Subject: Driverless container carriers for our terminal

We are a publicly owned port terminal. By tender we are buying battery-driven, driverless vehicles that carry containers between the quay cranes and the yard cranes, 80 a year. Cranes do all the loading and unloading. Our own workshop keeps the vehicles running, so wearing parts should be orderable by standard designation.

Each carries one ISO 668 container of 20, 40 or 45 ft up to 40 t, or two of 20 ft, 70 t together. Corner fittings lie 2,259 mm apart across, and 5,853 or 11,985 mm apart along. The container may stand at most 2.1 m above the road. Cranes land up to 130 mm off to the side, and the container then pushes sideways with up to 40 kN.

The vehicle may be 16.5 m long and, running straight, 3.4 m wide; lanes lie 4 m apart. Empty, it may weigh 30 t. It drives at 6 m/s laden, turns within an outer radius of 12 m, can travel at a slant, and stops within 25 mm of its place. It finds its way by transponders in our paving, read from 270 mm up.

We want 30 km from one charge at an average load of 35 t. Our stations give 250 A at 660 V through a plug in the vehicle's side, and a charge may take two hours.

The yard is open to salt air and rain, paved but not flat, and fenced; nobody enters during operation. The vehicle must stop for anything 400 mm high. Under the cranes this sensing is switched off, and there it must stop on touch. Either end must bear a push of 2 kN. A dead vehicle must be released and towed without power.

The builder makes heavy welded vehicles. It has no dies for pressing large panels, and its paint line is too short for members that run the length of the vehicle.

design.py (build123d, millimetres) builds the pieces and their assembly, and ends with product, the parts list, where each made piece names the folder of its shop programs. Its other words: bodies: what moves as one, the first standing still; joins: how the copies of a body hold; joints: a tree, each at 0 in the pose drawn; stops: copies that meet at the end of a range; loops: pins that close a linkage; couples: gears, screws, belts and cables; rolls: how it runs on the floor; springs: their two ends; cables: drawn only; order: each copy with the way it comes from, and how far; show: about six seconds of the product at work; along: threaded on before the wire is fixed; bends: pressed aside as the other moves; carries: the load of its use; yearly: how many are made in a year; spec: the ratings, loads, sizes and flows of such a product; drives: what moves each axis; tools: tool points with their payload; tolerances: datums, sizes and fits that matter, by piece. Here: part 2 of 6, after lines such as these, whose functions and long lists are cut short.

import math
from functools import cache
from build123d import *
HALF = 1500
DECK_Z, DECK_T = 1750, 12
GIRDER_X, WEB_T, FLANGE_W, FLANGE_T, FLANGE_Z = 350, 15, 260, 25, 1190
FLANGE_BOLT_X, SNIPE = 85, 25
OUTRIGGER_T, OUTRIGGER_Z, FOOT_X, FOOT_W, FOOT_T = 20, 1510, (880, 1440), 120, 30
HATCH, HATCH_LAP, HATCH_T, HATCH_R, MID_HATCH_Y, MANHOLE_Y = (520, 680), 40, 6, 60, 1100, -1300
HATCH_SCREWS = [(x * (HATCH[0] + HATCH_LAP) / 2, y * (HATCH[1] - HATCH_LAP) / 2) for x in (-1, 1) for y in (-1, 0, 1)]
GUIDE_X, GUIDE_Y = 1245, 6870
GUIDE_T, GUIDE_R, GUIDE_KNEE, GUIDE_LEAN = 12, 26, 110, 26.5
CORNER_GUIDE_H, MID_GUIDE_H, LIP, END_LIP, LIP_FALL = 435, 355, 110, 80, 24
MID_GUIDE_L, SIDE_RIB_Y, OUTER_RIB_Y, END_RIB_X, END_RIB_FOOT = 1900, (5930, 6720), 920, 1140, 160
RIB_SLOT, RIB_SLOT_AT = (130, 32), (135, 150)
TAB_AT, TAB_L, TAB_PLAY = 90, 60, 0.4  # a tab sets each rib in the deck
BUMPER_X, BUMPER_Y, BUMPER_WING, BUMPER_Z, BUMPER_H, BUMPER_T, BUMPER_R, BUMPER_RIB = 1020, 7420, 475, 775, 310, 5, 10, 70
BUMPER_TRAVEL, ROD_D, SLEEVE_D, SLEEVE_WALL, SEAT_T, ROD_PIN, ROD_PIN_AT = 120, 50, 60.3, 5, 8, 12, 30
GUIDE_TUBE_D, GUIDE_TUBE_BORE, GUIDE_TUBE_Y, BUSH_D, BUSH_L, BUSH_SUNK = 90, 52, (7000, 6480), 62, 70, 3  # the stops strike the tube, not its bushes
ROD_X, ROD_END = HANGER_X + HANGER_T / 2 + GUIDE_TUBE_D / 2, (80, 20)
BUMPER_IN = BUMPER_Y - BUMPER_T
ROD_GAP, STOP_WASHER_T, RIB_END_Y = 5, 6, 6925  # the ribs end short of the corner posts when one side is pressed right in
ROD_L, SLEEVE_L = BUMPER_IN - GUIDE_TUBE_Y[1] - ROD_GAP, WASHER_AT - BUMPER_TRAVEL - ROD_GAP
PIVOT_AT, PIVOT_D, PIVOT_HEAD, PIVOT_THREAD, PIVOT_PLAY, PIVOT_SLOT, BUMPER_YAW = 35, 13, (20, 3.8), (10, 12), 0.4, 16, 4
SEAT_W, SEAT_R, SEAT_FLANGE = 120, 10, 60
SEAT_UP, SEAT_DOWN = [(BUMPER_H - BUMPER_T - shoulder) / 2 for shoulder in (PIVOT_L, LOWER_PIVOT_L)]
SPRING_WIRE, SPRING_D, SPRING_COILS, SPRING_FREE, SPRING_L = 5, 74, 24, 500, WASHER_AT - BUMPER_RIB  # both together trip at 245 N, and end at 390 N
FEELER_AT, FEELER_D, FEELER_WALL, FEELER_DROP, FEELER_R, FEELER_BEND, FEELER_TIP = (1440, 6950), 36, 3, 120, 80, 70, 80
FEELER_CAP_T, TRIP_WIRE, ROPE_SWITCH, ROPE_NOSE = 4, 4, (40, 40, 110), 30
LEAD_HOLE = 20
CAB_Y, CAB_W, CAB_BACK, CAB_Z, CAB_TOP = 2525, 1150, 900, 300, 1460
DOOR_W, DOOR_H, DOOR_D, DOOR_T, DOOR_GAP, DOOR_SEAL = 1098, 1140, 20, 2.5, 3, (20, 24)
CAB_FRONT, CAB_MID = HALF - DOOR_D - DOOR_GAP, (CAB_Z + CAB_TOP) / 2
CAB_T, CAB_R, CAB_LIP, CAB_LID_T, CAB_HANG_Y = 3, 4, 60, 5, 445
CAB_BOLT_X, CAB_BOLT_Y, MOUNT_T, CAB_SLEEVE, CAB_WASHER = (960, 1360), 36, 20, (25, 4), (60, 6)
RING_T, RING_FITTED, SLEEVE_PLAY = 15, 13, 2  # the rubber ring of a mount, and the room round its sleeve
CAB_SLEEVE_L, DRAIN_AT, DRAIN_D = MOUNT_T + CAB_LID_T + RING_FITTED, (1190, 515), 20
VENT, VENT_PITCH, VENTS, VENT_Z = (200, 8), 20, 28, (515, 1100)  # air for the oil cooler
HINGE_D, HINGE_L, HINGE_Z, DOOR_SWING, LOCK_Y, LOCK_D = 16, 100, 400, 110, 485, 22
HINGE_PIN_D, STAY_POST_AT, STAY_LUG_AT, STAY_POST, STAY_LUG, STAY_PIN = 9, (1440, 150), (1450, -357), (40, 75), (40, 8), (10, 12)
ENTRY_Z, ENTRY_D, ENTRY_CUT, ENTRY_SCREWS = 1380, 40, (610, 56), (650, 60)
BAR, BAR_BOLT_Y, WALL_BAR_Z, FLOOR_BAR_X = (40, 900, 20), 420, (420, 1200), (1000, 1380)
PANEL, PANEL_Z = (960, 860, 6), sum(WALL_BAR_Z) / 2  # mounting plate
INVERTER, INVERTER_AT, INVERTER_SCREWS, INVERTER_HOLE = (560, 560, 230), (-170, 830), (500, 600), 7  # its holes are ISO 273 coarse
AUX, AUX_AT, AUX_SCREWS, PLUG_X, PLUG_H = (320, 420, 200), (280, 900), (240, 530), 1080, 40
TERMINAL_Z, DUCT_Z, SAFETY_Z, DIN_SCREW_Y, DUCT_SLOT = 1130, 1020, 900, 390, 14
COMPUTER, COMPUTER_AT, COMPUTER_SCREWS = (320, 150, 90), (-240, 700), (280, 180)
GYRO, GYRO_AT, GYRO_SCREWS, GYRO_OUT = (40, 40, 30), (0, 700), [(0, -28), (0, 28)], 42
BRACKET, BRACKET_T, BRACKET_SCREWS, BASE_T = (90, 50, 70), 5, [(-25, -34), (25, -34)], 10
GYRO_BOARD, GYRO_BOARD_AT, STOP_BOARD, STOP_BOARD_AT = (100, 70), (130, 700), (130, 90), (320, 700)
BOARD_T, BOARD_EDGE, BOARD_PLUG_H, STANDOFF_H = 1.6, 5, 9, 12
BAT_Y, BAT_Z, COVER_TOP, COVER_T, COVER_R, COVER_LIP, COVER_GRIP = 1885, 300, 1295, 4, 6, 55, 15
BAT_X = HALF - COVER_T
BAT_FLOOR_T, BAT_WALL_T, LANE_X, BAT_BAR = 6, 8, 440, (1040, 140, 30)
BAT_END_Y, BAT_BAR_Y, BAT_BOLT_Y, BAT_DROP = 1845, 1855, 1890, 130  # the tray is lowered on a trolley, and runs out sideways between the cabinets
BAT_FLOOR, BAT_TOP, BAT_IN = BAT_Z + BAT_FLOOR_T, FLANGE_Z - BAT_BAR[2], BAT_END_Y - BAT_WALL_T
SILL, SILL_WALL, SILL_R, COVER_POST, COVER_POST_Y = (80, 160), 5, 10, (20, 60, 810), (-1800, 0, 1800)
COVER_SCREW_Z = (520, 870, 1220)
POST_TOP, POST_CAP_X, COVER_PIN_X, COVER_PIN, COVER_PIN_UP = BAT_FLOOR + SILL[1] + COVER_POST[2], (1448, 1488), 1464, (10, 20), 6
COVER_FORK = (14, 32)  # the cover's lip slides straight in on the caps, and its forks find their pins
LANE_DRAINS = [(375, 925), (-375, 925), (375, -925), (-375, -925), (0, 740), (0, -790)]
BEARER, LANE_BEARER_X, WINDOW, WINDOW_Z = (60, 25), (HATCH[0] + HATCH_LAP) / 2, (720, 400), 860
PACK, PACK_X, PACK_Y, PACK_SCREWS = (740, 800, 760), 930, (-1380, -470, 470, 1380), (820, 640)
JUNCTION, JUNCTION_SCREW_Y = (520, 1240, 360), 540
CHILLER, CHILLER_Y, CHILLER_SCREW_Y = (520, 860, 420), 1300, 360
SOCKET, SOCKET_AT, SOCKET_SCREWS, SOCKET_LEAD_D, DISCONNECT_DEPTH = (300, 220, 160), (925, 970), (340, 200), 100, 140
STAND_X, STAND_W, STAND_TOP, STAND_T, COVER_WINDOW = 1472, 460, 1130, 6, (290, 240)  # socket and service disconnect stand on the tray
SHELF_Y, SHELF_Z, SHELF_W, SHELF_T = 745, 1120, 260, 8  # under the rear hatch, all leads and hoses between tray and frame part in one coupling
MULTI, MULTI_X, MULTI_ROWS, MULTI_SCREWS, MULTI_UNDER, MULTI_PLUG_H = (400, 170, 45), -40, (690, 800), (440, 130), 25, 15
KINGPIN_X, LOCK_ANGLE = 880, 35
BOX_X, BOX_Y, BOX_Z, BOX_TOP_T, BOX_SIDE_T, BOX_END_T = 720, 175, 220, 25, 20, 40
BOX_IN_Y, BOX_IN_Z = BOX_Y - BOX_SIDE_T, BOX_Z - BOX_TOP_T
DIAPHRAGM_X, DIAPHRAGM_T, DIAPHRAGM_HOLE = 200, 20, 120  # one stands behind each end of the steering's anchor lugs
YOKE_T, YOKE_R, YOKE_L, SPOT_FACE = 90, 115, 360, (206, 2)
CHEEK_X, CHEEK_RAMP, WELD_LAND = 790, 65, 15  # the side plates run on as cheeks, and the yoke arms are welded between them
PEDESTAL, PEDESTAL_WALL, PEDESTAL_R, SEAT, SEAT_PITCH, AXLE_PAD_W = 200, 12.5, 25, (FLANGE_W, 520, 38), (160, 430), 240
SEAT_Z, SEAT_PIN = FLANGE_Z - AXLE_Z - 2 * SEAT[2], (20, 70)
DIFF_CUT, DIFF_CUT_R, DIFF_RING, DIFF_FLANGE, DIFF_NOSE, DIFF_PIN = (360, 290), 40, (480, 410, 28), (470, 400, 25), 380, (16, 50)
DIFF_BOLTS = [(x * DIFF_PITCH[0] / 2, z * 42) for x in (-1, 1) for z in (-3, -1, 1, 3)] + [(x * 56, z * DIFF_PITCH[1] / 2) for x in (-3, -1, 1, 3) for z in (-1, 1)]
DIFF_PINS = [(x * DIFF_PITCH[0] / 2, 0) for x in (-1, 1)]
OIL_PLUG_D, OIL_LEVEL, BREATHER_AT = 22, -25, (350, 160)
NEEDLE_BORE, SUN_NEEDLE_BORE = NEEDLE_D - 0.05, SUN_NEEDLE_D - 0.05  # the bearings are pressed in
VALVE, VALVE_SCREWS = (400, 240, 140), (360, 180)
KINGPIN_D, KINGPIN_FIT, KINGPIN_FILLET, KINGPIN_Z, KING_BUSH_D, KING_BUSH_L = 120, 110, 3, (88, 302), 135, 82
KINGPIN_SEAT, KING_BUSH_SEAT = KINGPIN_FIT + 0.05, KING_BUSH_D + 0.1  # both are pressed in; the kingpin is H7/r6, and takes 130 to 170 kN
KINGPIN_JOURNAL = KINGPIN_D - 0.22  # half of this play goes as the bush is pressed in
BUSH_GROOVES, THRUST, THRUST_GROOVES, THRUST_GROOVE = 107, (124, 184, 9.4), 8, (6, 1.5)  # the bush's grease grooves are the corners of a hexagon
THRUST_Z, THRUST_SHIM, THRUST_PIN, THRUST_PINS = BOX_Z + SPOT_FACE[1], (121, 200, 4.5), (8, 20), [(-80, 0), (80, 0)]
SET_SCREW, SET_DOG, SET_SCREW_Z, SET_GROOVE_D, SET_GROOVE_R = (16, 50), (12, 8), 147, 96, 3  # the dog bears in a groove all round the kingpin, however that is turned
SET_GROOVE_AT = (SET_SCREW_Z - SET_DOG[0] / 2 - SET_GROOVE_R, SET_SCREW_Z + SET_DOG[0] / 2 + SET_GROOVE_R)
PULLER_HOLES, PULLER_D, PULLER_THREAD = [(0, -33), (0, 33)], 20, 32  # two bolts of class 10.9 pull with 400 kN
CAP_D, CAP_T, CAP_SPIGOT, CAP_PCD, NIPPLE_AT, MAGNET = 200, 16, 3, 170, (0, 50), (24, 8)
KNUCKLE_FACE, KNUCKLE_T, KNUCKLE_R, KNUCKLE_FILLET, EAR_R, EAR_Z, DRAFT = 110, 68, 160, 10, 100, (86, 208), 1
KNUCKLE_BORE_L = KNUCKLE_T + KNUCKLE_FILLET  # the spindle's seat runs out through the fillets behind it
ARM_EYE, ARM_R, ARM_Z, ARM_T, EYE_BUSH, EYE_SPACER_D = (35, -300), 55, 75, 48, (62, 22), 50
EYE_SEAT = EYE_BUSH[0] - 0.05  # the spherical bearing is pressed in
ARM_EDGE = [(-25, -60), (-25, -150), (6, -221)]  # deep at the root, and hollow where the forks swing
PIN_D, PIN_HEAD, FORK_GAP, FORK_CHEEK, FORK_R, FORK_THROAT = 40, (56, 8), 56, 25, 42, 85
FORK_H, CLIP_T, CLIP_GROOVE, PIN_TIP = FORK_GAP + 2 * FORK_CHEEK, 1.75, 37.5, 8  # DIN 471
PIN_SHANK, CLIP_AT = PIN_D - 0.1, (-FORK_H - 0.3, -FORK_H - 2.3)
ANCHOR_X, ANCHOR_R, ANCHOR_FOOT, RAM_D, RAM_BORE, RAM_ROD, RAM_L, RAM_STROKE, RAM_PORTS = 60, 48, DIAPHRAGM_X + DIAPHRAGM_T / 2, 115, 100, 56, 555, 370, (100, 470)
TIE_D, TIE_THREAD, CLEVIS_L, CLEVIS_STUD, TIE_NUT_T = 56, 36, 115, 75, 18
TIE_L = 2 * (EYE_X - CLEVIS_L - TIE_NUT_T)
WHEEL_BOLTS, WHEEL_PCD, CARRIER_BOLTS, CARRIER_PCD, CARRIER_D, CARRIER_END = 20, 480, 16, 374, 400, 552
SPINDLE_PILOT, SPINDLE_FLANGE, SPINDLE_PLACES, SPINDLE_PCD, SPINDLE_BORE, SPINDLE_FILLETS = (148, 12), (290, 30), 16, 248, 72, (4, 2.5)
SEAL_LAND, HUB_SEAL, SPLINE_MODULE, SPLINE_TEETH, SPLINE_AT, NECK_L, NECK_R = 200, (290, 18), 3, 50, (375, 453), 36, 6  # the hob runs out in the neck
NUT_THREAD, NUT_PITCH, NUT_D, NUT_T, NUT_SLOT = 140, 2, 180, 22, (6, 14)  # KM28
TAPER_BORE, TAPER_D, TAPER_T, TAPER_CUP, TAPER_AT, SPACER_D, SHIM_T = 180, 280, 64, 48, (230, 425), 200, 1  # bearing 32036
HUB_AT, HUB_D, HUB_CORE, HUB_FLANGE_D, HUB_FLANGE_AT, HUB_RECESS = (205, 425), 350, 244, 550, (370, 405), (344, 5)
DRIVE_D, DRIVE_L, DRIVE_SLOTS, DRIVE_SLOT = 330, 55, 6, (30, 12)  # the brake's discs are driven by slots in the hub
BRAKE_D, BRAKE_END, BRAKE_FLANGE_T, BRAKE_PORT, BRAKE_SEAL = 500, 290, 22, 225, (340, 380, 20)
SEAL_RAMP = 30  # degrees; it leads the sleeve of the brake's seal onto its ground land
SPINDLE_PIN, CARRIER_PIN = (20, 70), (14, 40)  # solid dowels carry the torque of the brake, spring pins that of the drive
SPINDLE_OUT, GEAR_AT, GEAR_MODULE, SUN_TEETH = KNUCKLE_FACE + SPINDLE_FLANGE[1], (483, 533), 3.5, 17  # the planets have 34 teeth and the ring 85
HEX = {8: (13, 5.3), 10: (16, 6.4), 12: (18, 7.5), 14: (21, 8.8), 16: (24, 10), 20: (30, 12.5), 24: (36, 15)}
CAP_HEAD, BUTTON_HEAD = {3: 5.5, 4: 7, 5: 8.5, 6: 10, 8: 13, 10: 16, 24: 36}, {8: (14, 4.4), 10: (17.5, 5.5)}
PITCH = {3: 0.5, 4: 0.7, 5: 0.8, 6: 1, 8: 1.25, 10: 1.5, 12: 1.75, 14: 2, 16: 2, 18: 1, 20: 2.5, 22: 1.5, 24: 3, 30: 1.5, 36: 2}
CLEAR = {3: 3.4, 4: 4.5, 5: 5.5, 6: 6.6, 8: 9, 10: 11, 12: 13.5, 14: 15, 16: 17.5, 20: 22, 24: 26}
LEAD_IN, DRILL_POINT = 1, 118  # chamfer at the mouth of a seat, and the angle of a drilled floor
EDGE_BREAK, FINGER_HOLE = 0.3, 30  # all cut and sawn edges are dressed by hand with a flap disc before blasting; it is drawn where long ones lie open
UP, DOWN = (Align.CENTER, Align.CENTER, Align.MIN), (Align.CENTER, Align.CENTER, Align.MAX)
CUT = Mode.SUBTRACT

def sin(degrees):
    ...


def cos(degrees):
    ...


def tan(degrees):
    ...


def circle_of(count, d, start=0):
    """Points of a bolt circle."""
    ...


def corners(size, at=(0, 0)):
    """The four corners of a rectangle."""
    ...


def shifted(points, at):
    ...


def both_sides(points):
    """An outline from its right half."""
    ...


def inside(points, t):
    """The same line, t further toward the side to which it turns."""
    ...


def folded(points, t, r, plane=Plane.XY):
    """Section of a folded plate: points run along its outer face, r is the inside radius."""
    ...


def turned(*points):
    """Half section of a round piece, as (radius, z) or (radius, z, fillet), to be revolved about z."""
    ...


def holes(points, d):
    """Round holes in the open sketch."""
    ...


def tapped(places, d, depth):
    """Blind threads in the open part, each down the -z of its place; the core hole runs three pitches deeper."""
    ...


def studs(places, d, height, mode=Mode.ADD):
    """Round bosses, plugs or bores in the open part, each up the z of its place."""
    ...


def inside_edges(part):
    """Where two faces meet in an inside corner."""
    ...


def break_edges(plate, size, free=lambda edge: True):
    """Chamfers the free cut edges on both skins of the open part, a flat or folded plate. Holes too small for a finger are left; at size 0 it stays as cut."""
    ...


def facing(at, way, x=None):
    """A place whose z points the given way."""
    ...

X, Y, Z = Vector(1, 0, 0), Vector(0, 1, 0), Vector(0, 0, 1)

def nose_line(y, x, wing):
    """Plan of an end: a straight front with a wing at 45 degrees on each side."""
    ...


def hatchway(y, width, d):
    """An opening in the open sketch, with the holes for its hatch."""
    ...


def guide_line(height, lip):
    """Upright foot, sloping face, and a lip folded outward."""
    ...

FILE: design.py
def guide_rib(height, lip, outer_edge, slot, edge):
    """Stands behind a guide plate, with its tab in the deck."""
    back = inside(guide_line(height, lip), GUIDE_T)
    with BuildPart() as rib:
        with BuildSketch(Plane.XZ):
            with BuildLine():
                FilletPolyline(*back, radius=GUIDE_R + 2)
                Polyline(back[-1], *outer_edge, back[0])
            make_face()
            with Locations((TAB_AT, 0)):
                Rectangle(TAB_L, DECK_T - 2, align=(Align.CENTER, Align.MAX))
            if slot:
                with Locations(RIB_SLOT_AT):
                    SlotOverall(*RIB_SLOT, rotation=90 - GUIDE_LEAN, mode=CUT)
        extrude(amount=GUIDE_T / 2, both=True)
        break_edges(rib.part, edge)
    return rib.part


def make_side_rib(edge=EDGE_BREAK):
    return guide_rib(CORNER_GUIDE_H, LIP, [(HALF - GUIDE_X - 5, 0)], True, edge)


def make_end_rib(edge=EDGE_BREAK):
    return guide_rib(CORNER_GUIDE_H, END_LIP, [(END_RIB_FOOT, GUIDE_KNEE), (END_RIB_FOOT, 0)], False, edge)


def make_mid_rib(edge=EDGE_BREAK):
    return guide_rib(MID_GUIDE_H, LIP, [(HALF - GUIDE_X - 5, MID_GUIDE_H - GUIDE_KNEE), (HALF - GUIDE_X - 5, 0)], False, edge)


# ======== Bumper: it is pivoted on two sprung rods, so that either end gives alone and opens the stop loop ========
def make_bumper_face(edge=EDGE_BREAK):
    with BuildPart() as face:
        extrude(folded(nose_line(BUMPER_Y, BUMPER_X, BUMPER_WING), BUMPER_T, BUMPER_R), BUMPER_H / 2, both=True)
        break_edges(face.part, edge)
    return face.part


def bumper_rib(switches, edge):
    """The left pivot has a round hole and the right one a slot, so that the rods find their own spacing."""
    y, hole = PIVOT_AT - BUMPER_IN, PIVOT_D + PIVOT_PLAY
    with BuildPart() as rib:
        front = inside(nose_line(BUMPER_Y, BUMPER_X, BUMPER_WING), BUMPER_T)
        with BuildSketch() as plan:
            Polygon(*front, *reversed(inside(front, BUMPER_RIB)), align=None)
            fillet(plan.vertices().group_by(Axis.Y)[0], BUMPER_R + 2)
            split(bisect_by=Plane.XZ.offset(RIB_END_Y), keep=Keep.TOP)
            holes([(ROD_X, y)], hole)
            with Locations((-ROD_X, y)):
                SlotCenterToCenter(PIVOT_SLOT, hole, mode=CUT)
            if switches:
                holes([(side * FEELER_AT[0], -FEELER_AT[1]) for side in (1, -1)], 18)
        extrude(amount=BUMPER_T / 2, both=True)
        break_edges(rib.part, edge)
    return rib.part


def make_bumper_rib(edge=EDGE_BREAK):
    return bumper_rib(True, edge)


def make_bumper_top_rib(edge=EDGE_BREAK):
    return bumper_rib(False, edge)


def make_spring_seat():
    """A channel between the ribs, with a pivot in each flange; z = 0 is the face for the spring, and y points down."""
    line = [(-SEAT_UP, -SEAT_FLANGE), (-SEAT_UP, 0), (SEAT_DOWN, 0), (SEAT_DOWN, -SEAT_FLANGE)]
    with BuildPart() as seat:
        extrude(folded(line, SEAT_T, SEAT_R, Plane.YZ), SEAT_W / 2, both=True)
        studs([(0, 0, -SEAT_T)], SLEEVE_D, SEAT_T, CUT)
        studs([facing((0, y, PIVOT_AT - BUMPER_RIB), inward) for y, inward in ((-SEAT_UP, Y), (SEAT_DOWN, -Y))], PIVOT_THREAD[0], SEAT_T, CUT)
    return seat.part


def make_rod_sleeve():
    """Takes the rod, guides the spring, and is the inward stop."""
    with BuildPart() as sleeve:
        with BuildSketch():
            Circle(SLEEVE_D / 2)
            Circle(SLEEVE_D / 2 - SLEEVE_WALL, mode=CUT)
        extrude(amount=SLEEVE_L)
        studs([facing((-SLEEVE_D, 0, ROD_PIN_AT), X)], ROD_PIN, 2 * SLEEVE_D, CUT)
    return sleeve.part


def make_bumper_rod():
    with BuildPart() as rod:
        Cylinder(ROD_D / 2, ROD_L, align=UP)
        studs([facing((-ROD_D, 0, ROD_PIN_AT), X)], ROD_PIN, 2 * ROD_D, CUT)
        tapped([Pos(0, 0, ROD_L)], 16, 32)
    return rod.part


def make_rod_end():
    """The outward stop, and the target of the bumper switch."""
    r, t, bore = ROD_END[0] / 2, ROD_END[1], CLEAR[16] / 2
    with BuildPart() as disc:
        revolve(turned((bore, 0), (r, 0), (r, t - 1), (r - 1, t), (bore, t)), Axis.Z)
    return disc.part


def make_guide_tube():
    """Both seats are bored in line after welding; each ends in the drill's cone."""
    r, bore, seat, length = GUIDE_TUBE_D / 2, GUIDE_TUBE_BORE / 2, BUSH_D / 2, GUIDE_TUBE_Y[0] - GUIDE_TUBE_Y[1]
    mouth = [(bore, BUSH_SUNK + BUSH_L + (seat - bore) / tan(DRILL_POINT / 2)), (seat, BUSH_SUNK + BUSH_L), (seat, LEAD_IN), (seat + LEAD_IN, 0), (r, 0)]
    with BuildPart() as tube:
        revolve(turned(*mouth, *[(x, length - z) for x, z in reversed(mouth)]), Axis.Z)
    return tube.part


def make_stop_washer():
    """Seats the spring, keeps the ball bush in, and meets the sleeve at the end of the stroke."""
    return flat_ring(GUIDE_TUBE_D, STOP_WASHER_T, ROD_D + 0.5)


def make_bumper_spring():
    with BuildPart() as spring:
        Cylinder(SPRING_D / 2, SPRING_L, align=UP)
        Cylinder(SPRING_D / 2 - SPRING_WIRE, SPRING_L, align=UP, mode=CUT)
    return spring.part


FEELER_END = (FEELER_R * (cos(FEELER_BEND) - 1) - FEELER_TIP * sin(FEELER_BEND), 0, -FEELER_DROP - FEELER_R * sin(FEELER_BEND) - FEELER_TIP * cos(FEELER_BEND))


def make_feeler_arm():
    """Leads one end of the trip wire up to its rope-pull switch."""
    with BuildPart() as arm:
        with BuildLine(Plane.XZ):
            drop = Line((0, 0), (0, -FEELER_DROP))
            bow = JernArc(drop @ 1, drop % 1, FEELER_R, -FEELER_BEND)
            Line(bow @ 1, FEELER_END[::2])
        with BuildSketch():
            Circle(FEELER_D / 2)
            Circle(FEELER_D / 2 - FEELER_WALL, mode=CUT)
        sweep()
    return arm.part


def make_feeler_cap():
    """The trip wire slides through it."""
    with BuildPart() as cap:
        with BuildSketch():
            Circle(FEELER_D / 2)
            holes([(0, 0)], TRIP_WIRE + 1)
        extrude(amount=FEELER_CAP_T)
    return cap.part


# ======== Rubber mounts: the bolt clamps a washer and a sleeve; the pad and a ring lie on either side of what they hold ========
def flat_ring(d, t, bore):
    with BuildPart() as ring:
        with BuildSketch():
            Circle(d / 2)
            holes([(0, 0)], bore)
        extrude(amount=t)
    return ring.part


def make_cabinet_sleeve():
    d, wall = CAB_SLEEVE
    return flat_ring(d, CAB_SLEEVE_L, d - 2 * wall)


def make_cabinet_ring():
    return flat_ring(CAB_WASHER[0], RING_T, CAB_SLEEVE[0])


def make_cabinet_washer():
    return flat_ring(*CAB_WASHER, CLEAR[16])


# ======== Four cabinets; x = 0 is the middle of the vehicle ========
def cabinet_shell(vented):
    half = [(CAB_FRONT, CAB_W / 2 - CAB_LIP), (CAB_FRONT, CAB_W / 2), (CAB_BACK, CAB_W / 2)]
    with BuildPart() as shell:
        extrude(folded(half + [(x, -y) for x, y in reversed(half)], CAB_T, CAB_R, Plane.XY.offset(CAB_Z + CAB_LID_T)), CAB_TOP - CAB_Z - 2 * CAB_LID_T, dir=Z)
        with BuildSketch(Plane.YZ.offset(CAB_BACK)):
            with Locations((0, ENTRY_Z)):
                RectangleRounded(*ENTRY_CUT, 6)
            with Locations(*corners(ENTRY_SCREWS, (0, ENTRY_Z))):
                Circle(CLEAR[6] / 2)
            if vented:
                with Locations(*[(0, z) for z in VENT_Z]):
                    with GridLocations(VENT_PITCH, 0, VENTS, 1):
                        SlotOverall(*VENT, rotation=90)
        extrude(amount=CAB_T, mode=CUT)
    return shell.part


def make_cabinet_shell():
    return cabinet_shell(False)


def make_vented_shell():
    return cabinet_shell(True)


CAB_BOLTS = [(x, y + CAB_BOLT_Y) for y in (-CAB_HANG_Y, CAB_HANG_Y) for x in CAB_BOLT_X]


def cabinet_lid(edge, *openings):
    with BuildPart() as lid:
        with BuildSketch():
            with Locations(((CAB_BACK + CAB_FRONT) / 2, 0)):
                RectangleRounded(CAB_FRONT - CAB_BACK, CAB_W, CAB_R + CAB_T)
            for points, d in openings:
                holes(points, d)
        extrude(amount=CAB_LID_T)
        break_edges(lid.part, edge)
    return lid.part


def make_cabinet_roof(edge=EDGE_BREAK):
    return cabinet_lid(edge, (CAB_BOLTS, CAB_SLEEVE[0] + SLEEVE_PLAY))


def make_cabinet_floor(edge=EDGE_BREAK):
    return cabinet_lid(edge, ([DRAIN_AT], DRAIN_D), ([STAY_POST_AT], CLEAR[10]))


def make_cabinet_sill():
    with BuildPart() as sill:
        with BuildSketch(Plane.YZ):
            Rectangle(CAB_W - 2 * CAB_LIP, CAB_LIP)
        extrude(amount=-CAB_T)
    return sill.part


def make_cabinet_bar():
    with BuildPart() as bar:
        with BuildSketch():
            Rectangle(*BAR[:2])
            holes([(0, -BAR_BOLT_Y), (0, BAR_BOLT_Y)], 10)
        extrude(amount=BAR[2])
    return bar.part


def make_cabinet_mount():
    with BuildPart() as pad:
        with BuildSketch():
            RectangleRounded(FOOT_W, FOOT_W - 30, 10)
            holes([(0, 0)], CAB_SLEEVE[0])
        extrude(amount=MOUNT_T)
    return pad.part


def make_door():
    """A tray with open corners; z = 0 is its face."""
    corner = 2 * DOOR_T + 1
    with BuildPart() as door:
        for plane, span, length in ((Plane.XZ, DOOR_W, DOOR_H), (Plane.YZ, DOOR_H, DOOR_W)):
            line = [(-span / 2, -DOOR_D), (-span / 2, 0), (span / 2, 0), (span / 2, -DOOR_D)]
            extrude(folded(line, DOOR_T, DOOR_T, plane), length / 2 - corner, both=True)
        studs([(LOCK_Y, 0, -DOOR_T)], LOCK_D + 0.5, DOOR_T, CUT)
    return door.part


def make_stay_lug():
    """Welded to the back of the door; the origin lies on the stay's pin."""
    width, t = STAY_LUG
    with BuildPart() as lug:
        with BuildSketch():
            Circle(width / 2)
            Rectangle(HALF - DOOR_T - STAY_LUG_AT[0], width, align=(Align.MIN, Align.CENTER))
            holes([(0, 0)], 8)
        extrude(amount=-t)
    return lug.part


def make_stay_post():
    with BuildPart() as post:
        studs([(0, 0)], *STAY_POST)
        tapped([Pos(0, 0, STAY_POST[1])], 8, 16)
        tapped([facing((0, 0, 0), -Z)], 10, 25)
    return post.part


PANEL_BOLTS = [(y, z) for z in WALL_BAR_Z for y in (-BAR_BOLT_Y, BAR_BOLT_Y)]
DIN_SCREWS = [(side * DIN_SCREW_Y, z) for z in (TERMINAL_Z, DUCT_Z, SAFETY_Z) for side in (-1, 1)]


def board_holes(size, at=(0, 0)):
    return corners((size[0] - 2 * BOARD_EDGE, size[1] - 2 * BOARD_EDGE), at)


STANDOFFS = board_holes(GYRO_BOARD, GYRO_BOARD_AT) + board_holes(STOP_BOARD, STOP_BOARD_AT)


def mounting_plate(threads):
    with BuildPart() as plate:
        with BuildSketch():
            with Locations((0, PANEL_Z)):
                RectangleRounded(*PANEL[:2], 10)
            holes(PANEL_BOLTS, CLEAR[10])
            for points, d in threads:
                holes(points, d)
        extrude(amount=-PANEL[2])
    return plate.part


def make_drive_plate():
    return mounting_plate([(corners(INVERTER_SCREWS, INVERTER_AT) + corners(AUX_SCREWS, AUX_AT), 6)])


def make_control_plate():
    return mounting_plate([(corners(COMPUTER_SCREWS, COMPUTER_AT), 6), (DIN_SCREWS + shifted(BRACKET_SCREWS, GYRO_AT), 5), (STANDOFFS, 3)])


GYRO_SEAT = facing((0, 0, GYRO_OUT), Y, Z)


def make_gyro_bracket():
    """A level shelf, so that the gyro's axis stands upright."""
    width, leg, shelf = BRACKET
    with BuildPart() as bracket:
        extrude(folded([(-leg, 0), (0, 0), (0, shelf)], BRACKET_T, BRACKET_T, Plane.YZ), width / 2, both=True)
        studs(BRACKET_SCREWS, CLEAR[5], BRACKET_T, CUT)
        studs([GYRO_SEAT * Pos(*p, -BRACKET_T) for p in GYRO_SCREWS], 5, BRACKET_T, CUT)
    return bracket.part


def bare_board(size):
    with BuildPart() as board:
        with BuildSketch():
            Rectangle(*size)
            holes(board_holes(size), 3.2)
        extrude(amount=BOARD_T)
    return board.part


def make_gyro_board():
    return bare_board(GYRO_BOARD)


def make_stop_board():
    return bare_board(STOP_BOARD)


# ======== Battery tray ========
BAT_BOLT_X = [side * GIRDER_X + x for side in (1, -1) for x in (-FLANGE_BOLT_X, FLANGE_BOLT_X)]
PACK_BOLT_Y = [y + end * PACK_SCREWS[1] / 2 for y in PACK_Y for end in (-1, 1)]
LANE_BOLT_Y = [-JUNCTION_SCREW_Y, JUNCTION_SCREW_Y, CHILLER_Y - CHILLER_SCREW_Y, CHILLER_Y + CHILLER_SCREW_Y]
COVER_SCREWS = [(y, z) for y in COVER_POST_Y for z in COVER_SCREW_Z]
STAND_SPOTS = [(end * SOCKET_AT[0], SOCKET_AT[1]) for end in (1, -1)]


def make_tray_floor(edge=EDGE_BREAK):
    with BuildPart() as floor:
        with BuildSketch():
            Rectangle(2 * BAT_X, 2 * BAT_END_Y)
            holes(corners((2 * PACK_X, 2 * SOCKET_AT[0])), 2 * LEAD_HOLE)
            holes(LANE_DRAINS, 2 * LEAD_HOLE)
            hatchway(MANHOLE_Y, 2 * LANE_BEARER_X - BEARER[0] - 20, CLEAR[10])  # the way to the junction box's fuses, over the workshop's pit
        extrude(amount=BAT_FLOOR_T)
        break_edges(floor.part, edge)
    return floor.part


def make_tray_end():
    with BuildPart() as wall:
        with BuildSketch(Plane.XZ):
            Polygon(*both_sides([(BAT_X, BAT_FLOOR), (BAT_X, POST_TOP), (PACK_X, POST_TOP), (BAT_BAR[0] / 2 + 60, BAT_TOP)]), align=None)
            with GridLocations(70, 0, 9, 1):  # air for the chiller
                with Locations((0, WINDOW_Z - 100)):
                    SlotOverall(WINDOW[1], 36, rotation=90, mode=CUT)
        extrude(amount=BAT_WALL_T / 2, both=True)
    return wall.part


def make_tray_wall():
    with BuildPart() as wall:
        with BuildSketch(Plane.YZ):
            Polygon(*both_sides([(BAT_IN, BAT_FLOOR), (BAT_IN, BAT_TOP)]), align=None)
            with Locations(*[(y, WINDOW_Z) for y in PACK_Y]):
                RectangleRounded(*WINDOW, 50, mode=CUT)
            holes(STAND_SPOTS, SOCKET_LEAD_D)
        extrude(amount=BAT_WALL_T / 2, both=True)
    return wall.part


def make_tray_bar():
    with BuildPart() as bar:
        with BuildSketch():
            Rectangle(*BAT_BAR[:2])
            holes([(x, BAT_BAR_Y - BAT_BOLT_Y) for x in BAT_BOLT_X], CLEAR[20])
        extrude(amount=BAT_BAR[2])
    return bar.part


def make_coupling_shelf():
    """Welded between the tray's walls."""
    with BuildPart() as shelf:
        with BuildSketch():
            Rectangle(2 * LANE_X - BAT_WALL_T, SHELF_W)
            with Locations((MULTI_X, 0)):
                RectangleRounded(MULTI[0] + 4, MULTI[1] + 4, 10, mode=CUT)
            holes(corners(MULTI_SCREWS, (MULTI_X, 0)), 8)
        extrude(amount=-SHELF_T)
    return shelf.part


def make_tray_sill():
    with BuildPart() as sill:
        with BuildSketch(Plane.XZ):
            RectangleRounded(*SILL, SILL_R)
            RectangleRounded(SILL[0] - 2 * SILL_WALL, SILL[1] - 2 * SILL_WALL, SILL_R - SILL_WALL, mode=CUT)
        extrude(amount=BAT_IN, both=True)
    return sill.part


def bearer(*threads):
    with BuildPart() as bar:
        with BuildSketch():
            Rectangle(BEARER[0], 2 * BAT_IN - 100)
            for places, d in threads:
                holes([(0, y) for y in places], d)
        extrude(amount=BEARER[1])
    return bar.part


def make_pack_bearer():
    return bearer((PACK_BOLT_Y, 12))


def make_lane_bearer():
    return bearer((LANE_BOLT_Y, 12), ([MANHOLE_Y + y for x, y in HATCH_SCREWS if x > 0], 10))


def make_cover_post():
    with BuildPart() as post:
        with BuildSketch(Plane.YZ):
            with Locations((0, BAT_FLOOR + SILL[1] + COVER_POST[2] / 2)):
                Rectangle(*COVER_POST[1:])
            holes([(0, z) for z in COVER_SCREW_Z], 10)
        extrude(amount=-COVER_POST[0])
    return post.part


POST_CAP_T = COVER_TOP - COVER_T - POST_TOP


def make_post_cap():
    """The cover's lip rests on it, with the cover at the height of its screws."""
    with BuildPart() as cap:
        with BuildSketch():
            with Locations((sum(POST_CAP_X) / 2, 0)):
                Rectangle(POST_CAP_X[1] - POST_CAP_X[0], COVER_POST[1])
            holes([(COVER_PIN_X, 0)], COVER_PIN[0])
        extrude(amount=POST_CAP_T)
    return cap.part


def make_socket_stand():
    """A channel on the tray's sill; z = 0 is its face, and the origin the middle of its opening."""
    depth, foot = STAND_X - BAT_X + SILL[0], BAT_FLOOR + SILL[1] - SOCKET_AT[1]
    line = [(-STAND_W / 2, -depth), (-STAND_W / 2, 0), (STAND_W / 2, 0), (STAND_W / 2, -depth)]
    with BuildPart() as stand:
        extrude(folded(line, STAND_T, STAND_T, Plane.XZ.offset(-foot)), STAND_TOP - SOCKET_AT[1] - foot, dir=Y)
        with BuildSketch():
            RectangleRounded(SOCKET[0] + 4, SOCKET[1] + 4, 6)
            with Locations(*corners(SOCKET_SCREWS)):
                Circle(8 / 2)
        extrude(amount=-STAND_T, mode=CUT)
    return stand.part


def battery_cover(windows, edge):
    """Two people draw it straight out by the lower edge, which stands below the tray."""
    (throat, mouth), lip = COVER_FORK, HALF - COVER_LIP
    half_fork = [(0, throat / 2), (-COVER_PIN[0] / 2, throat / 2), (lip - COVER_PIN_X, mouth / 2)]
    with BuildPart() as cover:
        extrude(folded([(HALF, BAT_Z - COVER_GRIP), (HALF, COVER_TOP), (lip, COVER_TOP)], COVER_T, COVER_R, Plane.XZ), BAT_Y, both=True)
        with BuildSketch(Plane.XY.offset(COVER_TOP)):
            with Locations(*[(COVER_PIN_X, y) for y in COVER_POST_Y]):
                Circle(throat / 2)
                Polygon(*half_fork, *[(x, -y) for x, y in reversed(half_fork)], align=None)
        extrude(amount=-COVER_T, mode=CUT)
        with BuildSketch(Plane.YZ.offset(BAT_X)):
            with Locations(*COVER_SCREWS):
                Circle(CLEAR[12] / 2)
            if windows:
                with Locations(*STAND_SPOTS):
                    RectangleRounded(*COVER_WINDOW, 10)
        extrude(amount=COVER_T, mode=CUT)
        break_edges(cover.part, edge)
    return cover.part


def make_battery_cover(edge=EDGE_BREAK):
    return battery_cover(False, edge)


def make_charging_cover(edge=EDGE_BREAK):
    return battery_cover(True, edge)


# ======== Axle housing: a welded box with a yoke at each end; the welds have a throat of 12, and their toes are ground at the yokes ========
def make_axle_top():
    with BuildPart() as plate:
        with BuildSketch():
            Rectangle(2 * BOX_X, 2 * BOX_IN_Y)
            holes(corners(VALVE_SCREWS), 10)
        extrude(amount=BOX_TOP_T / 2, both=True)
    return plate.part


def make_axle_bottom():
    with BuildPart() as plate:
        with BuildSketch():
            Rectangle(2 * BOX_X, 2 * BOX_IN_Y)
            holes([(0, 0)], OIL_PLUG_D)
        extrude(amount=BOX_TOP_T / 2, both=True)
    return plate.part


def axle_side():
    """Outline of a side plate, with a cheek at each corner."""
    root, top, under, reach = KINGPIN_X - YOKE_L, BOX_Z + YOKE_T + WELD_LAND, BOX_Z - WELD_LAND, CHEEK_X - BOX_X
    cheek = [(root - CHEEK_RAMP, BOX_Z), (root, top), (CHEEK_X, top), (CHEEK_X, under), (BOX_X, under - reach)]
    with BuildSketch() as side:
        Polygon(*both_sides([(x, -z) for x, z in cheek] + cheek[::-1]), align=None)
        fillet([v for v in side.vertices() if round(abs(v.X)) in (root - CHEEK_RAMP, BOX_X)], 40)
    return side.sketch


def make_axle_front(edge=EDGE_BREAK):
    side = axle_side()
    with BuildPart() as plate:
        with BuildSketch(Plane.XZ):
            add(side)
            holes([(0, OIL_LEVEL)], OIL_PLUG_D)
        extrude(amount=BOX_SIDE_T / 2, both=True)
        break_edges(plate.part, edge)
    return plate.part


def make_axle_back(edge=EDGE_BREAK):
    side = axle_side()
    with BuildPart() as plate:
        with BuildSketch(Plane.XZ):
            add(side)
            RectangleRounded(*DIFF_CUT, DIFF_CUT_R, mode=CUT)
            holes([BREATHER_AT], OIL_PLUG_D)
        extrude(amount=BOX_SIDE_T / 2, both=True)
        break_edges(plate.part, edge)
    return plate.part


def make_carrier_ring(stock=0):
    """The differential's seat: welded oil-tight round the opening, then faced."""
    with BuildPart() as ring:
        with BuildSketch():
            RectangleRounded(*DIFF_RING[:2], DIFF_CUT_R)
            RectangleRounded(*DIFF_CUT, DIFF_CUT_R, mode=CUT)
            holes(DIFF_BOLTS, 16)
            holes(DIFF_PINS, DIFF_PIN[0])
        extrude(amount=DIFF_RING[2] + stock)
    return ring.part


def make_axle_end():
    with BuildPart() as plate:
        with BuildSketch():
            Rectangle(2 * BOX_IN_Z, 2 * BOX_IN_Y)
            holes([(0, 0)], NEEDLE_BORE)
        extrude(amount=-BOX_END_T)
        chamfer(plate.edges().filter_by(GeomType.CIRCLE).sort_by(Axis.Z)[-1], LEAD_IN)
    return plate.part


def make_axle_diaphragm():
    """Takes the steering's reaction, or a pedestal's load, into the whole box; oil and air pass its cut corners."""
    with BuildPart() as plate:
        with BuildSketch(Plane.YZ) as face:
            Rectangle(2 * BOX_IN_Y, 2 * BOX_IN_Z)
            chamfer(face.vertices(), SNIPE)
            holes([(0, 0)], DIAPHRAGM_HOLE)
        extrude(amount=DIAPHRAGM_T / 2, both=True)
    return plate.part


CAP_HOLES, CAP_THREAD = circle_of(4, CAP_PCD, 45), 24


def yoke_blank():
    """The origin lies on the kingpin, and z = 0 faces the knuckle."""
    cheek = CHEEK_X - KINGPIN_X
    with BuildPart() as blank:
        with BuildSketch():
            with BuildLine():
                eye = CenterArc((0, 0), YOKE_R, -70, 140)
                Polyline(eye @ 1, (cheek, BOX_IN_Y), (-YOKE_L, BOX_IN_Y), (-YOKE_L, -BOX_IN_Y), (cheek, -BOX_IN_Y), eye @ 0)
            make_face()
        extrude(amount=YOKE_T)
    return blank.part


def make_yoke_arm():
    blank = yoke_blank()
    with BuildPart() as arm:
        add(blank)
        studs([(0, 0)], KING_BUSH_D, YOKE_T, CUT)
        chamfer(arm.faces().sort_by(Axis.Z)[-1].inner_wires().edges(), LEAD_IN)
        studs([(0, 0)], *SPOT_FACE, CUT)
        studs(THRUST_PINS, *THRUST_PIN, CUT)
        tapped([Pos(*p, YOKE_T) for p in CAP_HOLES], 12, CAP_THREAD)
    return arm.part


def make_pedestal():
    with BuildPart() as tube:
        with BuildSketch():
            RectangleRounded(PEDESTAL, PEDESTAL + 100, PEDESTAL_R)
            RectangleRounded(PEDESTAL - 2 * PEDESTAL_WALL, PEDESTAL + 100 - 2 * PEDESTAL_WALL, PEDESTAL_R - PEDESTAL_WALL, mode=CUT)
        extrude(amount=SEAT_Z - BOX_Z)
    return tube.part


SEAT_BOLTS, SEAT_PIN_AT = corners(SEAT_PITCH), (0, SEAT_PITCH[1] / 2)


def seat_plate(width, d, stock):
    with BuildPart() as plate:
        with BuildSketch():
            RectangleRounded(width, SEAT[1], 20)
            holes(SEAT_BOLTS, d)
            holes([SEAT_PIN_AT], SEAT_PIN[0])
        extrude(amount=SEAT[2] + stock)
    return plate.part


def make_axle_seat(stock=0):
    """Bolted hard to its pad; the tyres are the vehicle's springs."""
    return seat_plate(SEAT[0], CLEAR[24], stock)


def make_axle_pad(stock=0):
    """Welded under the girder, where z = 0 lies."""
    return seat_plate(AXLE_PAD_W, 24, stock)


def make_anchor_lug():
    with BuildPart() as lug:
        with BuildSketch() as plan:
            Polygon(*both_sides([(ANCHOR_X + ANCHOR_R, ARM_EYE[1] - ANCHOR_R), (ANCHOR_X + ANCHOR_R, ARM_EYE[1] + 70), (ANCHOR_FOOT, -BOX_Y)]), align=None)
            nose, waist, _ = plan.vertices().group_by(Axis.Y)
            fillet(nose, ANCHOR_R)
            fillet([plan.vertices().sort_by_distance(corner)[0] for corner in waist], 30)
            holes([(side * ANCHOR_X, ARM_EYE[1]) for side in (1, -1)], PIN_D)
        extrude(amount=FORK_CHEEK / 2, both=True)
    return lug.part


# ======== Steering ========
def knuckle_limb(plan, z0, z1):
    """An ear or a steering arm between two heights, its flat sides drafted."""
    depth = KNUCKLE_FACE + EAR_R
    with BuildPart() as limb:
        with BuildSketch(Plane.XZ):
            Polygon((KNUCKLE_FACE, z0), (KNUCKLE_FACE, z1), (-EAR_R, z1 - depth * tan(DRAFT)), (-EAR_R, z0 + depth * tan(DRAFT)), align=None)
        extrude(amount=-2 * ARM_EYE[1], both=True)
        extrude(plan, 2 * EAR_Z[1], both=True, mode=Mode.INTERSECT)
    return limb.part

def knuckle_casting():
    """As cast, up to its face. Left and right are the same piece, turned over."""
    with BuildSketch() as ear:
        with BuildLine():
            tip = CenterArc((0, 0), EAR_R, 90 + DRAFT, 180 - 2 * DRAFT)
            root = EAR_R / cos(DRAFT) + KNUCKLE_FACE * tan(DRAFT)
            Polyline(tip @ 1, (KNUCKLE_FACE, -root), (KNUCKLE_FACE, root), tip @ 0)
        make_face()
    with BuildSketch() as arm:
        with BuildLine():
            eye = CenterArc(ARM_EYE, ARM_R, 165, 100)
            Polyline(eye @ 1, (KNUCKLE_FACE, ARM_EYE[1] - ARM_R - 6), (KNUCKLE_FACE, ARM_EDGE[0][1] + 6), *ARM_EDGE, eye @ 0)
        make_face()
        fillet([arm.vertices().sort_by_distance(p)[0] for p in ARM_EDGE[1:]], ARM_R)
    stock = (KNUCKLE_FACE + EAR_R) * tan(DRAFT) + 2
    limbs = [knuckle_limb(ear.sketch, *sorted((side * (EAR_Z[0] - 3), side * (EAR_Z[1] + stock)))) for side in (1, -1)]
    limbs += [knuckle_limb(arm.sketch, side * ARM_Z - ARM_T / 2, side * ARM_Z + ARM_T / 2) for side in (1, -1)]
    with BuildPart() as casting:
        with Locations(facing((KNUCKLE_FACE, 0, 0), -X)):
            Cone(KNUCKLE_R, KNUCKLE_R - KNUCKLE_T * tan(2 * DRAFT), KNUCKLE_T, align=UP)
        add(limbs)
        fillet(inside_edges(casting.part), KNUCKLE_FILLET)
    return casting.part


SPINDLE_RING = sorted(circle_of(SPINDLE_PLACES, SPINDLE_PCD, 180 / SPINDLE_PLACES), key=lambda p: round(abs(p[0])))
SPINDLE_PINS, SPINDLE_HOLES = SPINDLE_RING[:4], SPINDLE_RING[4:]  # the pins stand level with the axle, where a screw would carry least
SPINDLE_THREAD, PIN_DEPTH, PIN_HOLE = 43, 20, 28
DOWEL_DEPTH, DOWEL_OVER, DOWEL_SOCKET = 25, 0.02, (20.1, 16)  # the dowels are m6, and lie shut in between blind holes in knuckle and brake
DOWEL_SLOT = 2  # the brake sits on two opposite dowels, by a hole and a radial slot, and clears the other two
EARS = [Location(), Rot(180, 0, 0)]


def make_knuckle():
    casting = knuckle_casting()
    with BuildPart() as knuckle:
        add(casting)
        Box(4 * KNUCKLE_FACE, -4 * ARM_EYE[1], 2 * EAR_Z[1], mode=Mode.INTERSECT)
        face = facing((KNUCKLE_FACE, 0, 0), X, -Z)
        studs([face * Pos(0, 0, -KNUCKLE_BORE_L)], SPINDLE_PILOT[0], KNUCKLE_BORE_L, CUT)
        tapped([face * Pos(*p) for p in SPINDLE_HOLES], 24, SPINDLE_THREAD)
        studs([face * Pos(*p, -PIN_HOLE) for p in SPINDLE_PINS], SPINDLE_PIN[0], PIN_HOLE, CUT)  # blind, like the threads, so that the brake stays shut
        studs([(0, 0, -EAR_Z[1])], KINGPIN_FIT, 2 * EAR_Z[1], CUT)
        with Locations(*[ear * Pos(0, 0, EAR_Z[1]) for ear in EARS]):  # clears the kingpin's fillet
            Cone(KINGPIN_FIT / 2, KINGPIN_FIT / 2 + KINGPIN_FILLET, KINGPIN_FILLET, align=DOWN, mode=CUT)
        studs([ear * facing((0, 0, SET_SCREW_Z), Y) for ear in EARS], SET_SCREW[0], KNUCKLE_FACE, CUT)
        studs([ear * Pos(*p, EAR_Z[1] - THRUST_PIN[1]) for ear in EARS for p in THRUST_PINS], *THRUST_PIN, CUT)
        studs([(*ARM_EYE, -EAR_Z[1])], EYE_SEAT, 2 * EAR_Z[1], CUT)
    return knuckle.part


def make_kingpin():
    """Pressed into the knuckle up to its shoulder, and drawn out by its two threads; the recess takes the angle sensor's magnet."""
    r, fit, (low, top), shoulder, magnet = KINGPIN_JOURNAL / 2, KINGPIN_SEAT / 2, KINGPIN_Z, EAR_Z[1], MAGNET[0] / 2 + 0.05
    groove = [(fit, SET_GROOVE_AT[0]), *[(SET_GROOVE_D / 2, z, SET_GROOVE_R) for z in SET_GROOVE_AT], (fit, SET_GROOVE_AT[1])]
    with BuildPart() as pin:
        revolve(turned((0, low), (fit - 1, low), (fit, low + 3), *groove, (fit, shoulder, KINGPIN_FILLET), (r, shoulder), (r, top - 1), (r - 1, top), (magnet, top), (magnet, top - MAGNET[1]), (0, top - MAGNET[1])), Axis.Z)
        tapped([Pos(*p, top) for p in PULLER_HOLES], PULLER_D, PULLER_THREAD)
    return pin.part


def kingpin_bush_blank():
    r, bore = KING_BUSH_SEAT / 2, KINGPIN_D / 2
    with BuildPart() as blank:
        revolve(turned((bore, 0), (r - 1, 0), (r, 2), (r, KING_BUSH_L), (bore + 1, KING_BUSH_L), (bore, KING_BUSH_L - 1)), Axis.Z)
    return blank.part


def make_kingpin_bush():
    """Six grooves lead the grease from under the cap along the journal, and on to the thrust washer."""
    blank = kingpin_bush_blank()
    with BuildPart() as bush:
        add(blank)
        with BuildSketch():
            RegularPolygon(BUSH_GROOVES / 2, 6, major_radius=False)
        extrude(amount=KING_BUSH_L, mode=CUT)
    return bush.part


def make_thrust_washer():
    """Pinned to the yoke arm at z = 0; grease runs out through its grooves to the seal."""
    (bore, d, t), (width, depth) = THRUST, THRUST_GROOVE
    with BuildPart() as washer:
        revolve(turned((bore / 2, 0), (d / 2, 0), (d / 2, t - 1), (d / 2 - 1, t), (bore / 2 + 1, t), (bore / 2, t - 1)), Axis.Z)
        with BuildSketch(Plane.XY.offset(t)):
            with PolarLocations((bore + d) / 4, THRUST_GROOVES, 180 / THRUST_GROOVES):
                Rectangle(d - bore, width)
        extrude(amount=-depth, mode=CUT)
        studs(THRUST_PINS, THRUST_PIN[0], t, CUT)
    return washer.part


def make_thrust_shim(stock=0):
    """The hard face on which the thrust washer runs. Each is ground to its yoke, for 0.2 of play in all."""
    bore, d, t = THRUST_SHIM
    with BuildPart() as shim:
        with BuildSketch(Plane.XY.offset(-stock)):
            Circle(d / 2)
            holes([(0, 0)], bore)
            holes(THRUST_PINS, THRUST_PIN[0])
        extrude(amount=t + 2 * stock)
    return shim.part


def make_kingpin_cap():
    r, spigot = CAP_D / 2, KING_BUSH_D / 2 - 0.1
    with BuildPart() as cap:
        revolve(turned((0, -CAP_SPIGOT), (spigot - 0.5, -CAP_SPIGOT), (spigot, 0.5 - CAP_SPIGOT), (spigot, 0), (r, 0), (r, CAP_T - 1), (r - 1, CAP_T), (0, CAP_T)), Axis.Z)
        studs(CAP_HOLES, CLEAR[12], CAP_T, CUT)
        studs([(0, 0, -CAP_SPIGOT)], 18, CAP_T + CAP_SPIGOT, CUT)
        studs([(*NIPPLE_AT, -CAP_SPIGOT)], 10, CAP_T + CAP_SPIGOT, CUT)
    return cap.part


def make_link_pin():
    """z = 0 lies under the head; the groove takes a DIN 471 circlip."""
    r, head, groove = PIN_SHANK / 2, PIN_HEAD[0] / 2, CLIP_GROOVE / 2
    neck = [(r, CLIP_AT[0]), (groove, CLIP_AT[0]), (groove, CLIP_AT[1]), (r, CLIP_AT[1])]
    with BuildPart() as pin:
        revolve(turned((0, PIN_HEAD[1]), (head - 1, PIN_HEAD[1]), (head, PIN_HEAD[1] - 1), (head, 0), (r, 0), *neck, (r, 2 - FORK_H - PIN_TIP), (r - 1, -FORK_H - PIN_TIP), (0, -FORK_H - PIN_TIP)), Axis.Z)
    return pin.part


def make_tie_rod():
    """Thick tube whose bore is the core of its threads."""
    with BuildPart() as rod:
        Cylinder(TIE_D / 2, TIE_L)
        Cylinder((TIE_THREAD - PITCH[TIE_THREAD]) / 2, TIE_L, mode=CUT)
        tapped([facing((0, 0, end * TIE_L / 2), Z * end) for end in (1, -1)], TIE_THREAD, CLEVIS_STUD + 5)
    return rod.part


# ======== Wheel end: z runs outward from the kingpin ========
SPLINE_END, SPLINE_D, SPLINE_ROOT = SPLINE_AT[1], SPLINE_MODULE * (SPLINE_TEETH + 2), SPLINE_MODULE * (SPLINE_TEETH - 2.5)
NECK_D, NECK_AT = SPLINE_ROOT - 0.5, (SPLINE_AT[0] - NECK_L, SPLINE_AT[0])
SPINDLE_END, NUT_RELIEF = SPLINE_END + NUT_T + 3, (SPLINE_END - 2, SPLINE_END + 3)
NEEDLE_SEAT, CONE_SEAT = KNUCKLE_FACE - SPINDLE_PILOT[1] + BOX_END_T, TAPER_BORE - 0.05


def spline(minor, grow):
    """Outline of the involute spline that holds the ring gear, its flanks and tips moved out by grow."""
    pitch, tip, root = SPLINE_MODULE * SPLINE_TEETH / 2, SPLINE_D / 2 + grow, minor / 2
    base = pitch * cos(20)

    def involute(r):
        angle = math.degrees(math.acos(base / r))
        return math.degrees(tan(angle)) - angle

    def at(r, tooth, side):
        angle = 360 * tooth / SPLINE_TEETH + side * (90 / SPLINE_TEETH + math.degrees(grow / base) + involute(pitch) - involute(r))
        return r * cos(angle), r * sin(angle)

    with BuildSketch() as outline:
        with BuildLine():
            for k in range(SPLINE_TEETH):
                ThreePointArc(at(root, k, -1), at(pitch, k, -1), at(tip, k, -1))
                RadiusArc(at(tip, k, -1), at(tip, k, 1), -tip)
                ThreePointArc(at(tip, k, 1), at(pitch, k, 1), at(root, k, 1))
                RadiusArc(at(root, k, 1), at(root, k + 1, -1), -root)
        make_face()
    return outline.sketch


def spindle_blank():
    pilot, flange, land, seat, thread = (SPINDLE_PILOT[0] - 0.1) / 2, SPINDLE_FLANGE[0] / 2, SEAL_LAND / 2, CONE_SEAT / 2, NUT_THREAD / 2
    start, bore, needle, tip, relief = KNUCKLE_FACE - SPINDLE_PILOT[1], SPINDLE_BORE / 2, SUN_NEEDLE_BORE / 2, SPLINE_D / 2, NUT_THREAD / 2 - NUT_PITCH
    with BuildPart() as blank:
        revolve(turned((pilot - 1, start), (pilot, start + 1), (pilot, KNUCKLE_FACE), (flange, KNUCKLE_FACE), (flange, SPINDLE_OUT), (land, SPINDLE_OUT, SPINDLE_FILLETS[0]),
                       (land, TAPER_AT[0] - 4), (land - 2, TAPER_AT[0]), (seat, TAPER_AT[0], SPINDLE_FILLETS[1]), (seat, NECK_AT[0] - 4), (seat - 2, NECK_AT[0]),
                       (NECK_D / 2, NECK_AT[0], NECK_R), (NECK_D / 2, NECK_AT[1], NECK_R), (tip, NECK_AT[1]), (tip, NUT_RELIEF[0]), (relief, NUT_RELIEF[0]), (relief, NUT_RELIEF[1]),
                       (thread, NUT_RELIEF[1]), (thread, SPINDLE_END - 2), (thread - 2, SPINDLE_END), (bore, SPINDLE_END), (bore, NEEDLE_SEAT), (needle, NEEDLE_SEAT), (needle, start + 1), (needle + 1, start)), Axis.Z)
    return blank.part


def make_spindle():
    blank, teeth = spindle_blank(), spline(SPLINE_ROOT, 0)
    with BuildPart() as spindle:
        add(blank)
        with BuildSketch(Plane.XY.offset(SPLINE_END)):
            Circle(TAPER_BORE / 2)
            add(teeth, mode=CUT)
        extrude(amount=SPLINE_AT[0] - NECK_R - SPLINE_END, mode=CUT)
        studs([(*p, KNUCKLE_FACE) for p in SPINDLE_HOLES], CLEAR[24], SPINDLE_FLANGE[1], CUT)
        studs([(*p, KNUCKLE_FACE) for p in SPINDLE_PINS], SPINDLE_PIN[0], SPINDLE_FLANGE[1], CUT)
    return spindle.part


WHEEL_HOLES, CARRIER_HOLES, CARRIER_PINS = circle_of(WHEEL_BOLTS, WHEEL_PCD), circle_of(CARRIER_BOLTS, CARRIER_PCD), circle_of(4, CARRIER_PCD, 180 / CARRIER_BOLTS)
CUP_AT = (TAPER_AT[0] + TAPER_T, TAPER_AT[1] - TAPER_T)
SEAL_END, CUP_SEAT, HUB_PILOT, LAND_END = HUB_AT[0] + HUB_SEAL[1], TAPER_D - 0.07, CARRIER_D - 0.1, BRAKE_END + 2
LAND_START = HUB_AT[0] + DRIVE_L + (BRAKE_SEAL[0] - DRIVE_D) / 2 / tan(SEAL_RAMP)


def make_bearing_spacer():
    """Lies between the two cones, with a shim that is chosen for 0.05 to 0.15 of end play."""
    bore, r, length = TAPER_BORE / 2 + 0.25, SPACER_D / 2, CUP_AT[1] - CUP_AT[0] - SHIM_T
    with BuildPart() as spacer:
        revolve(turned((bore, 0), (r, 0), (r, length - 1), (r - 1, length), (bore + 1, length), (bore, length - 1)), Axis.Z)
    return spacer.part


def hub_back():
    """The outside as cast, from the flange's rim down to the land of the brake's seal."""
    r, rim, (back, face) = HUB_D / 2, HUB_FLANGE_D / 2, HUB_FLANGE_AT
    return [(rim, face), (rim - 1, back, 5), (r + 2, back, 20), (r, LAND_END)]


def make_hub():
    seal, cup, core, pilot, recess, (first, last) = HUB_SEAL[0] / 2, CUP_SEAT / 2, HUB_CORE / 2, HUB_PILOT / 2, HUB_RECESS[0] / 2, HUB_AT
    bore = [(seal + 1, first), (seal, first + 1), (seal, SEAL_END), (cup, SEAL_END), (cup, CUP_AT[0]), (core, CUP_AT[0]), (core, CUP_AT[1]), (cup, CUP_AT[1]),
            (cup, last - HUB_RECESS[1] - 1), (cup + 1, last - HUB_RECESS[1]), (recess, last - HUB_RECESS[1]), (recess, last)]
    land, drive_end = BRAKE_SEAL[0] / 2, first + DRIVE_L
    neck = [(land, LAND_END), (land, LAND_START), (DRIVE_D / 2, drive_end), (DRIVE_D / 2, first)]
    with BuildPart() as hub:
        revolve(turned(*bore, (pilot - 1, last), (pilot, last - 1), (pilot, HUB_FLANGE_AT[1]), *hub_back(), *neck), Axis.Z)
        with BuildSketch(Plane.XY.offset(first)):
            with PolarLocations(DRIVE_D / 2, DRIVE_SLOTS):
                RectangleRounded(2 * DRIVE_SLOT[1], DRIVE_SLOT[0], DRIVE_SLOT[1] - 1)
        extrude(amount=DRIVE_L, mode=CUT)
        studs([(*p, HUB_FLANGE_AT[0]) for p in WHEEL_HOLES], 24, HUB_FLANGE_AT[1] - HUB_FLANGE_AT[0], CUT)
        tapped([Pos(*p, last) for p in CARRIER_HOLES], 12, 30)
        studs([(*p, first) for p in CARRIER_HOLES], 12 - PITCH[12], last - first, CUT)
        studs([(*p, last - PIN_HOLE) for p in CARRIER_PINS], CARRIER_PIN[0], PIN_HOLE, CUT)
    return hub.part


# ======== Bought: fasteners, plugs and grommets ========
@cache
def hex_bolt(d, length):
    with BuildPart() as bolt:
        with BuildSketch():
            RegularPolygon(HEX[d][0] / 2, 6, major_radius=False)
        extrude(amount=HEX[d][1])
        Cylinder(d / 2, length, align=DOWN)
    return bolt.part


@cache
def cap_screw(d, length):
    with BuildPart() as screw:
        Cylinder(CAP_HEAD[d] / 2, d, align=UP)
        Cylinder(d / 2, length, align=DOWN)
        with BuildSketch(Plane.XY.offset(d)):
            RegularPolygon(0.4 * d, 6, major_radius=False)
        extrude(amount=-d / 2, mode=CUT)
    return screw.part


@cache
def button_screw(d, length):
    head, h = BUTTON_HEAD[d]
    with BuildPart() as screw:
        revolve(turned((0, -length), (d / 2, -length), (d / 2, 0), (head / 2, 0), (head / 2, h / 5), (0.4 * head, 0.7 * h), (head / 4, h), (0, h)), Axis.Z)
        with BuildSketch(Plane.XY.offset(h)):
            RegularPolygon(0.3 * d, 6, major_radius=False)
        extrude(amount=-h / 2, mode=CUT)
    return screw.part
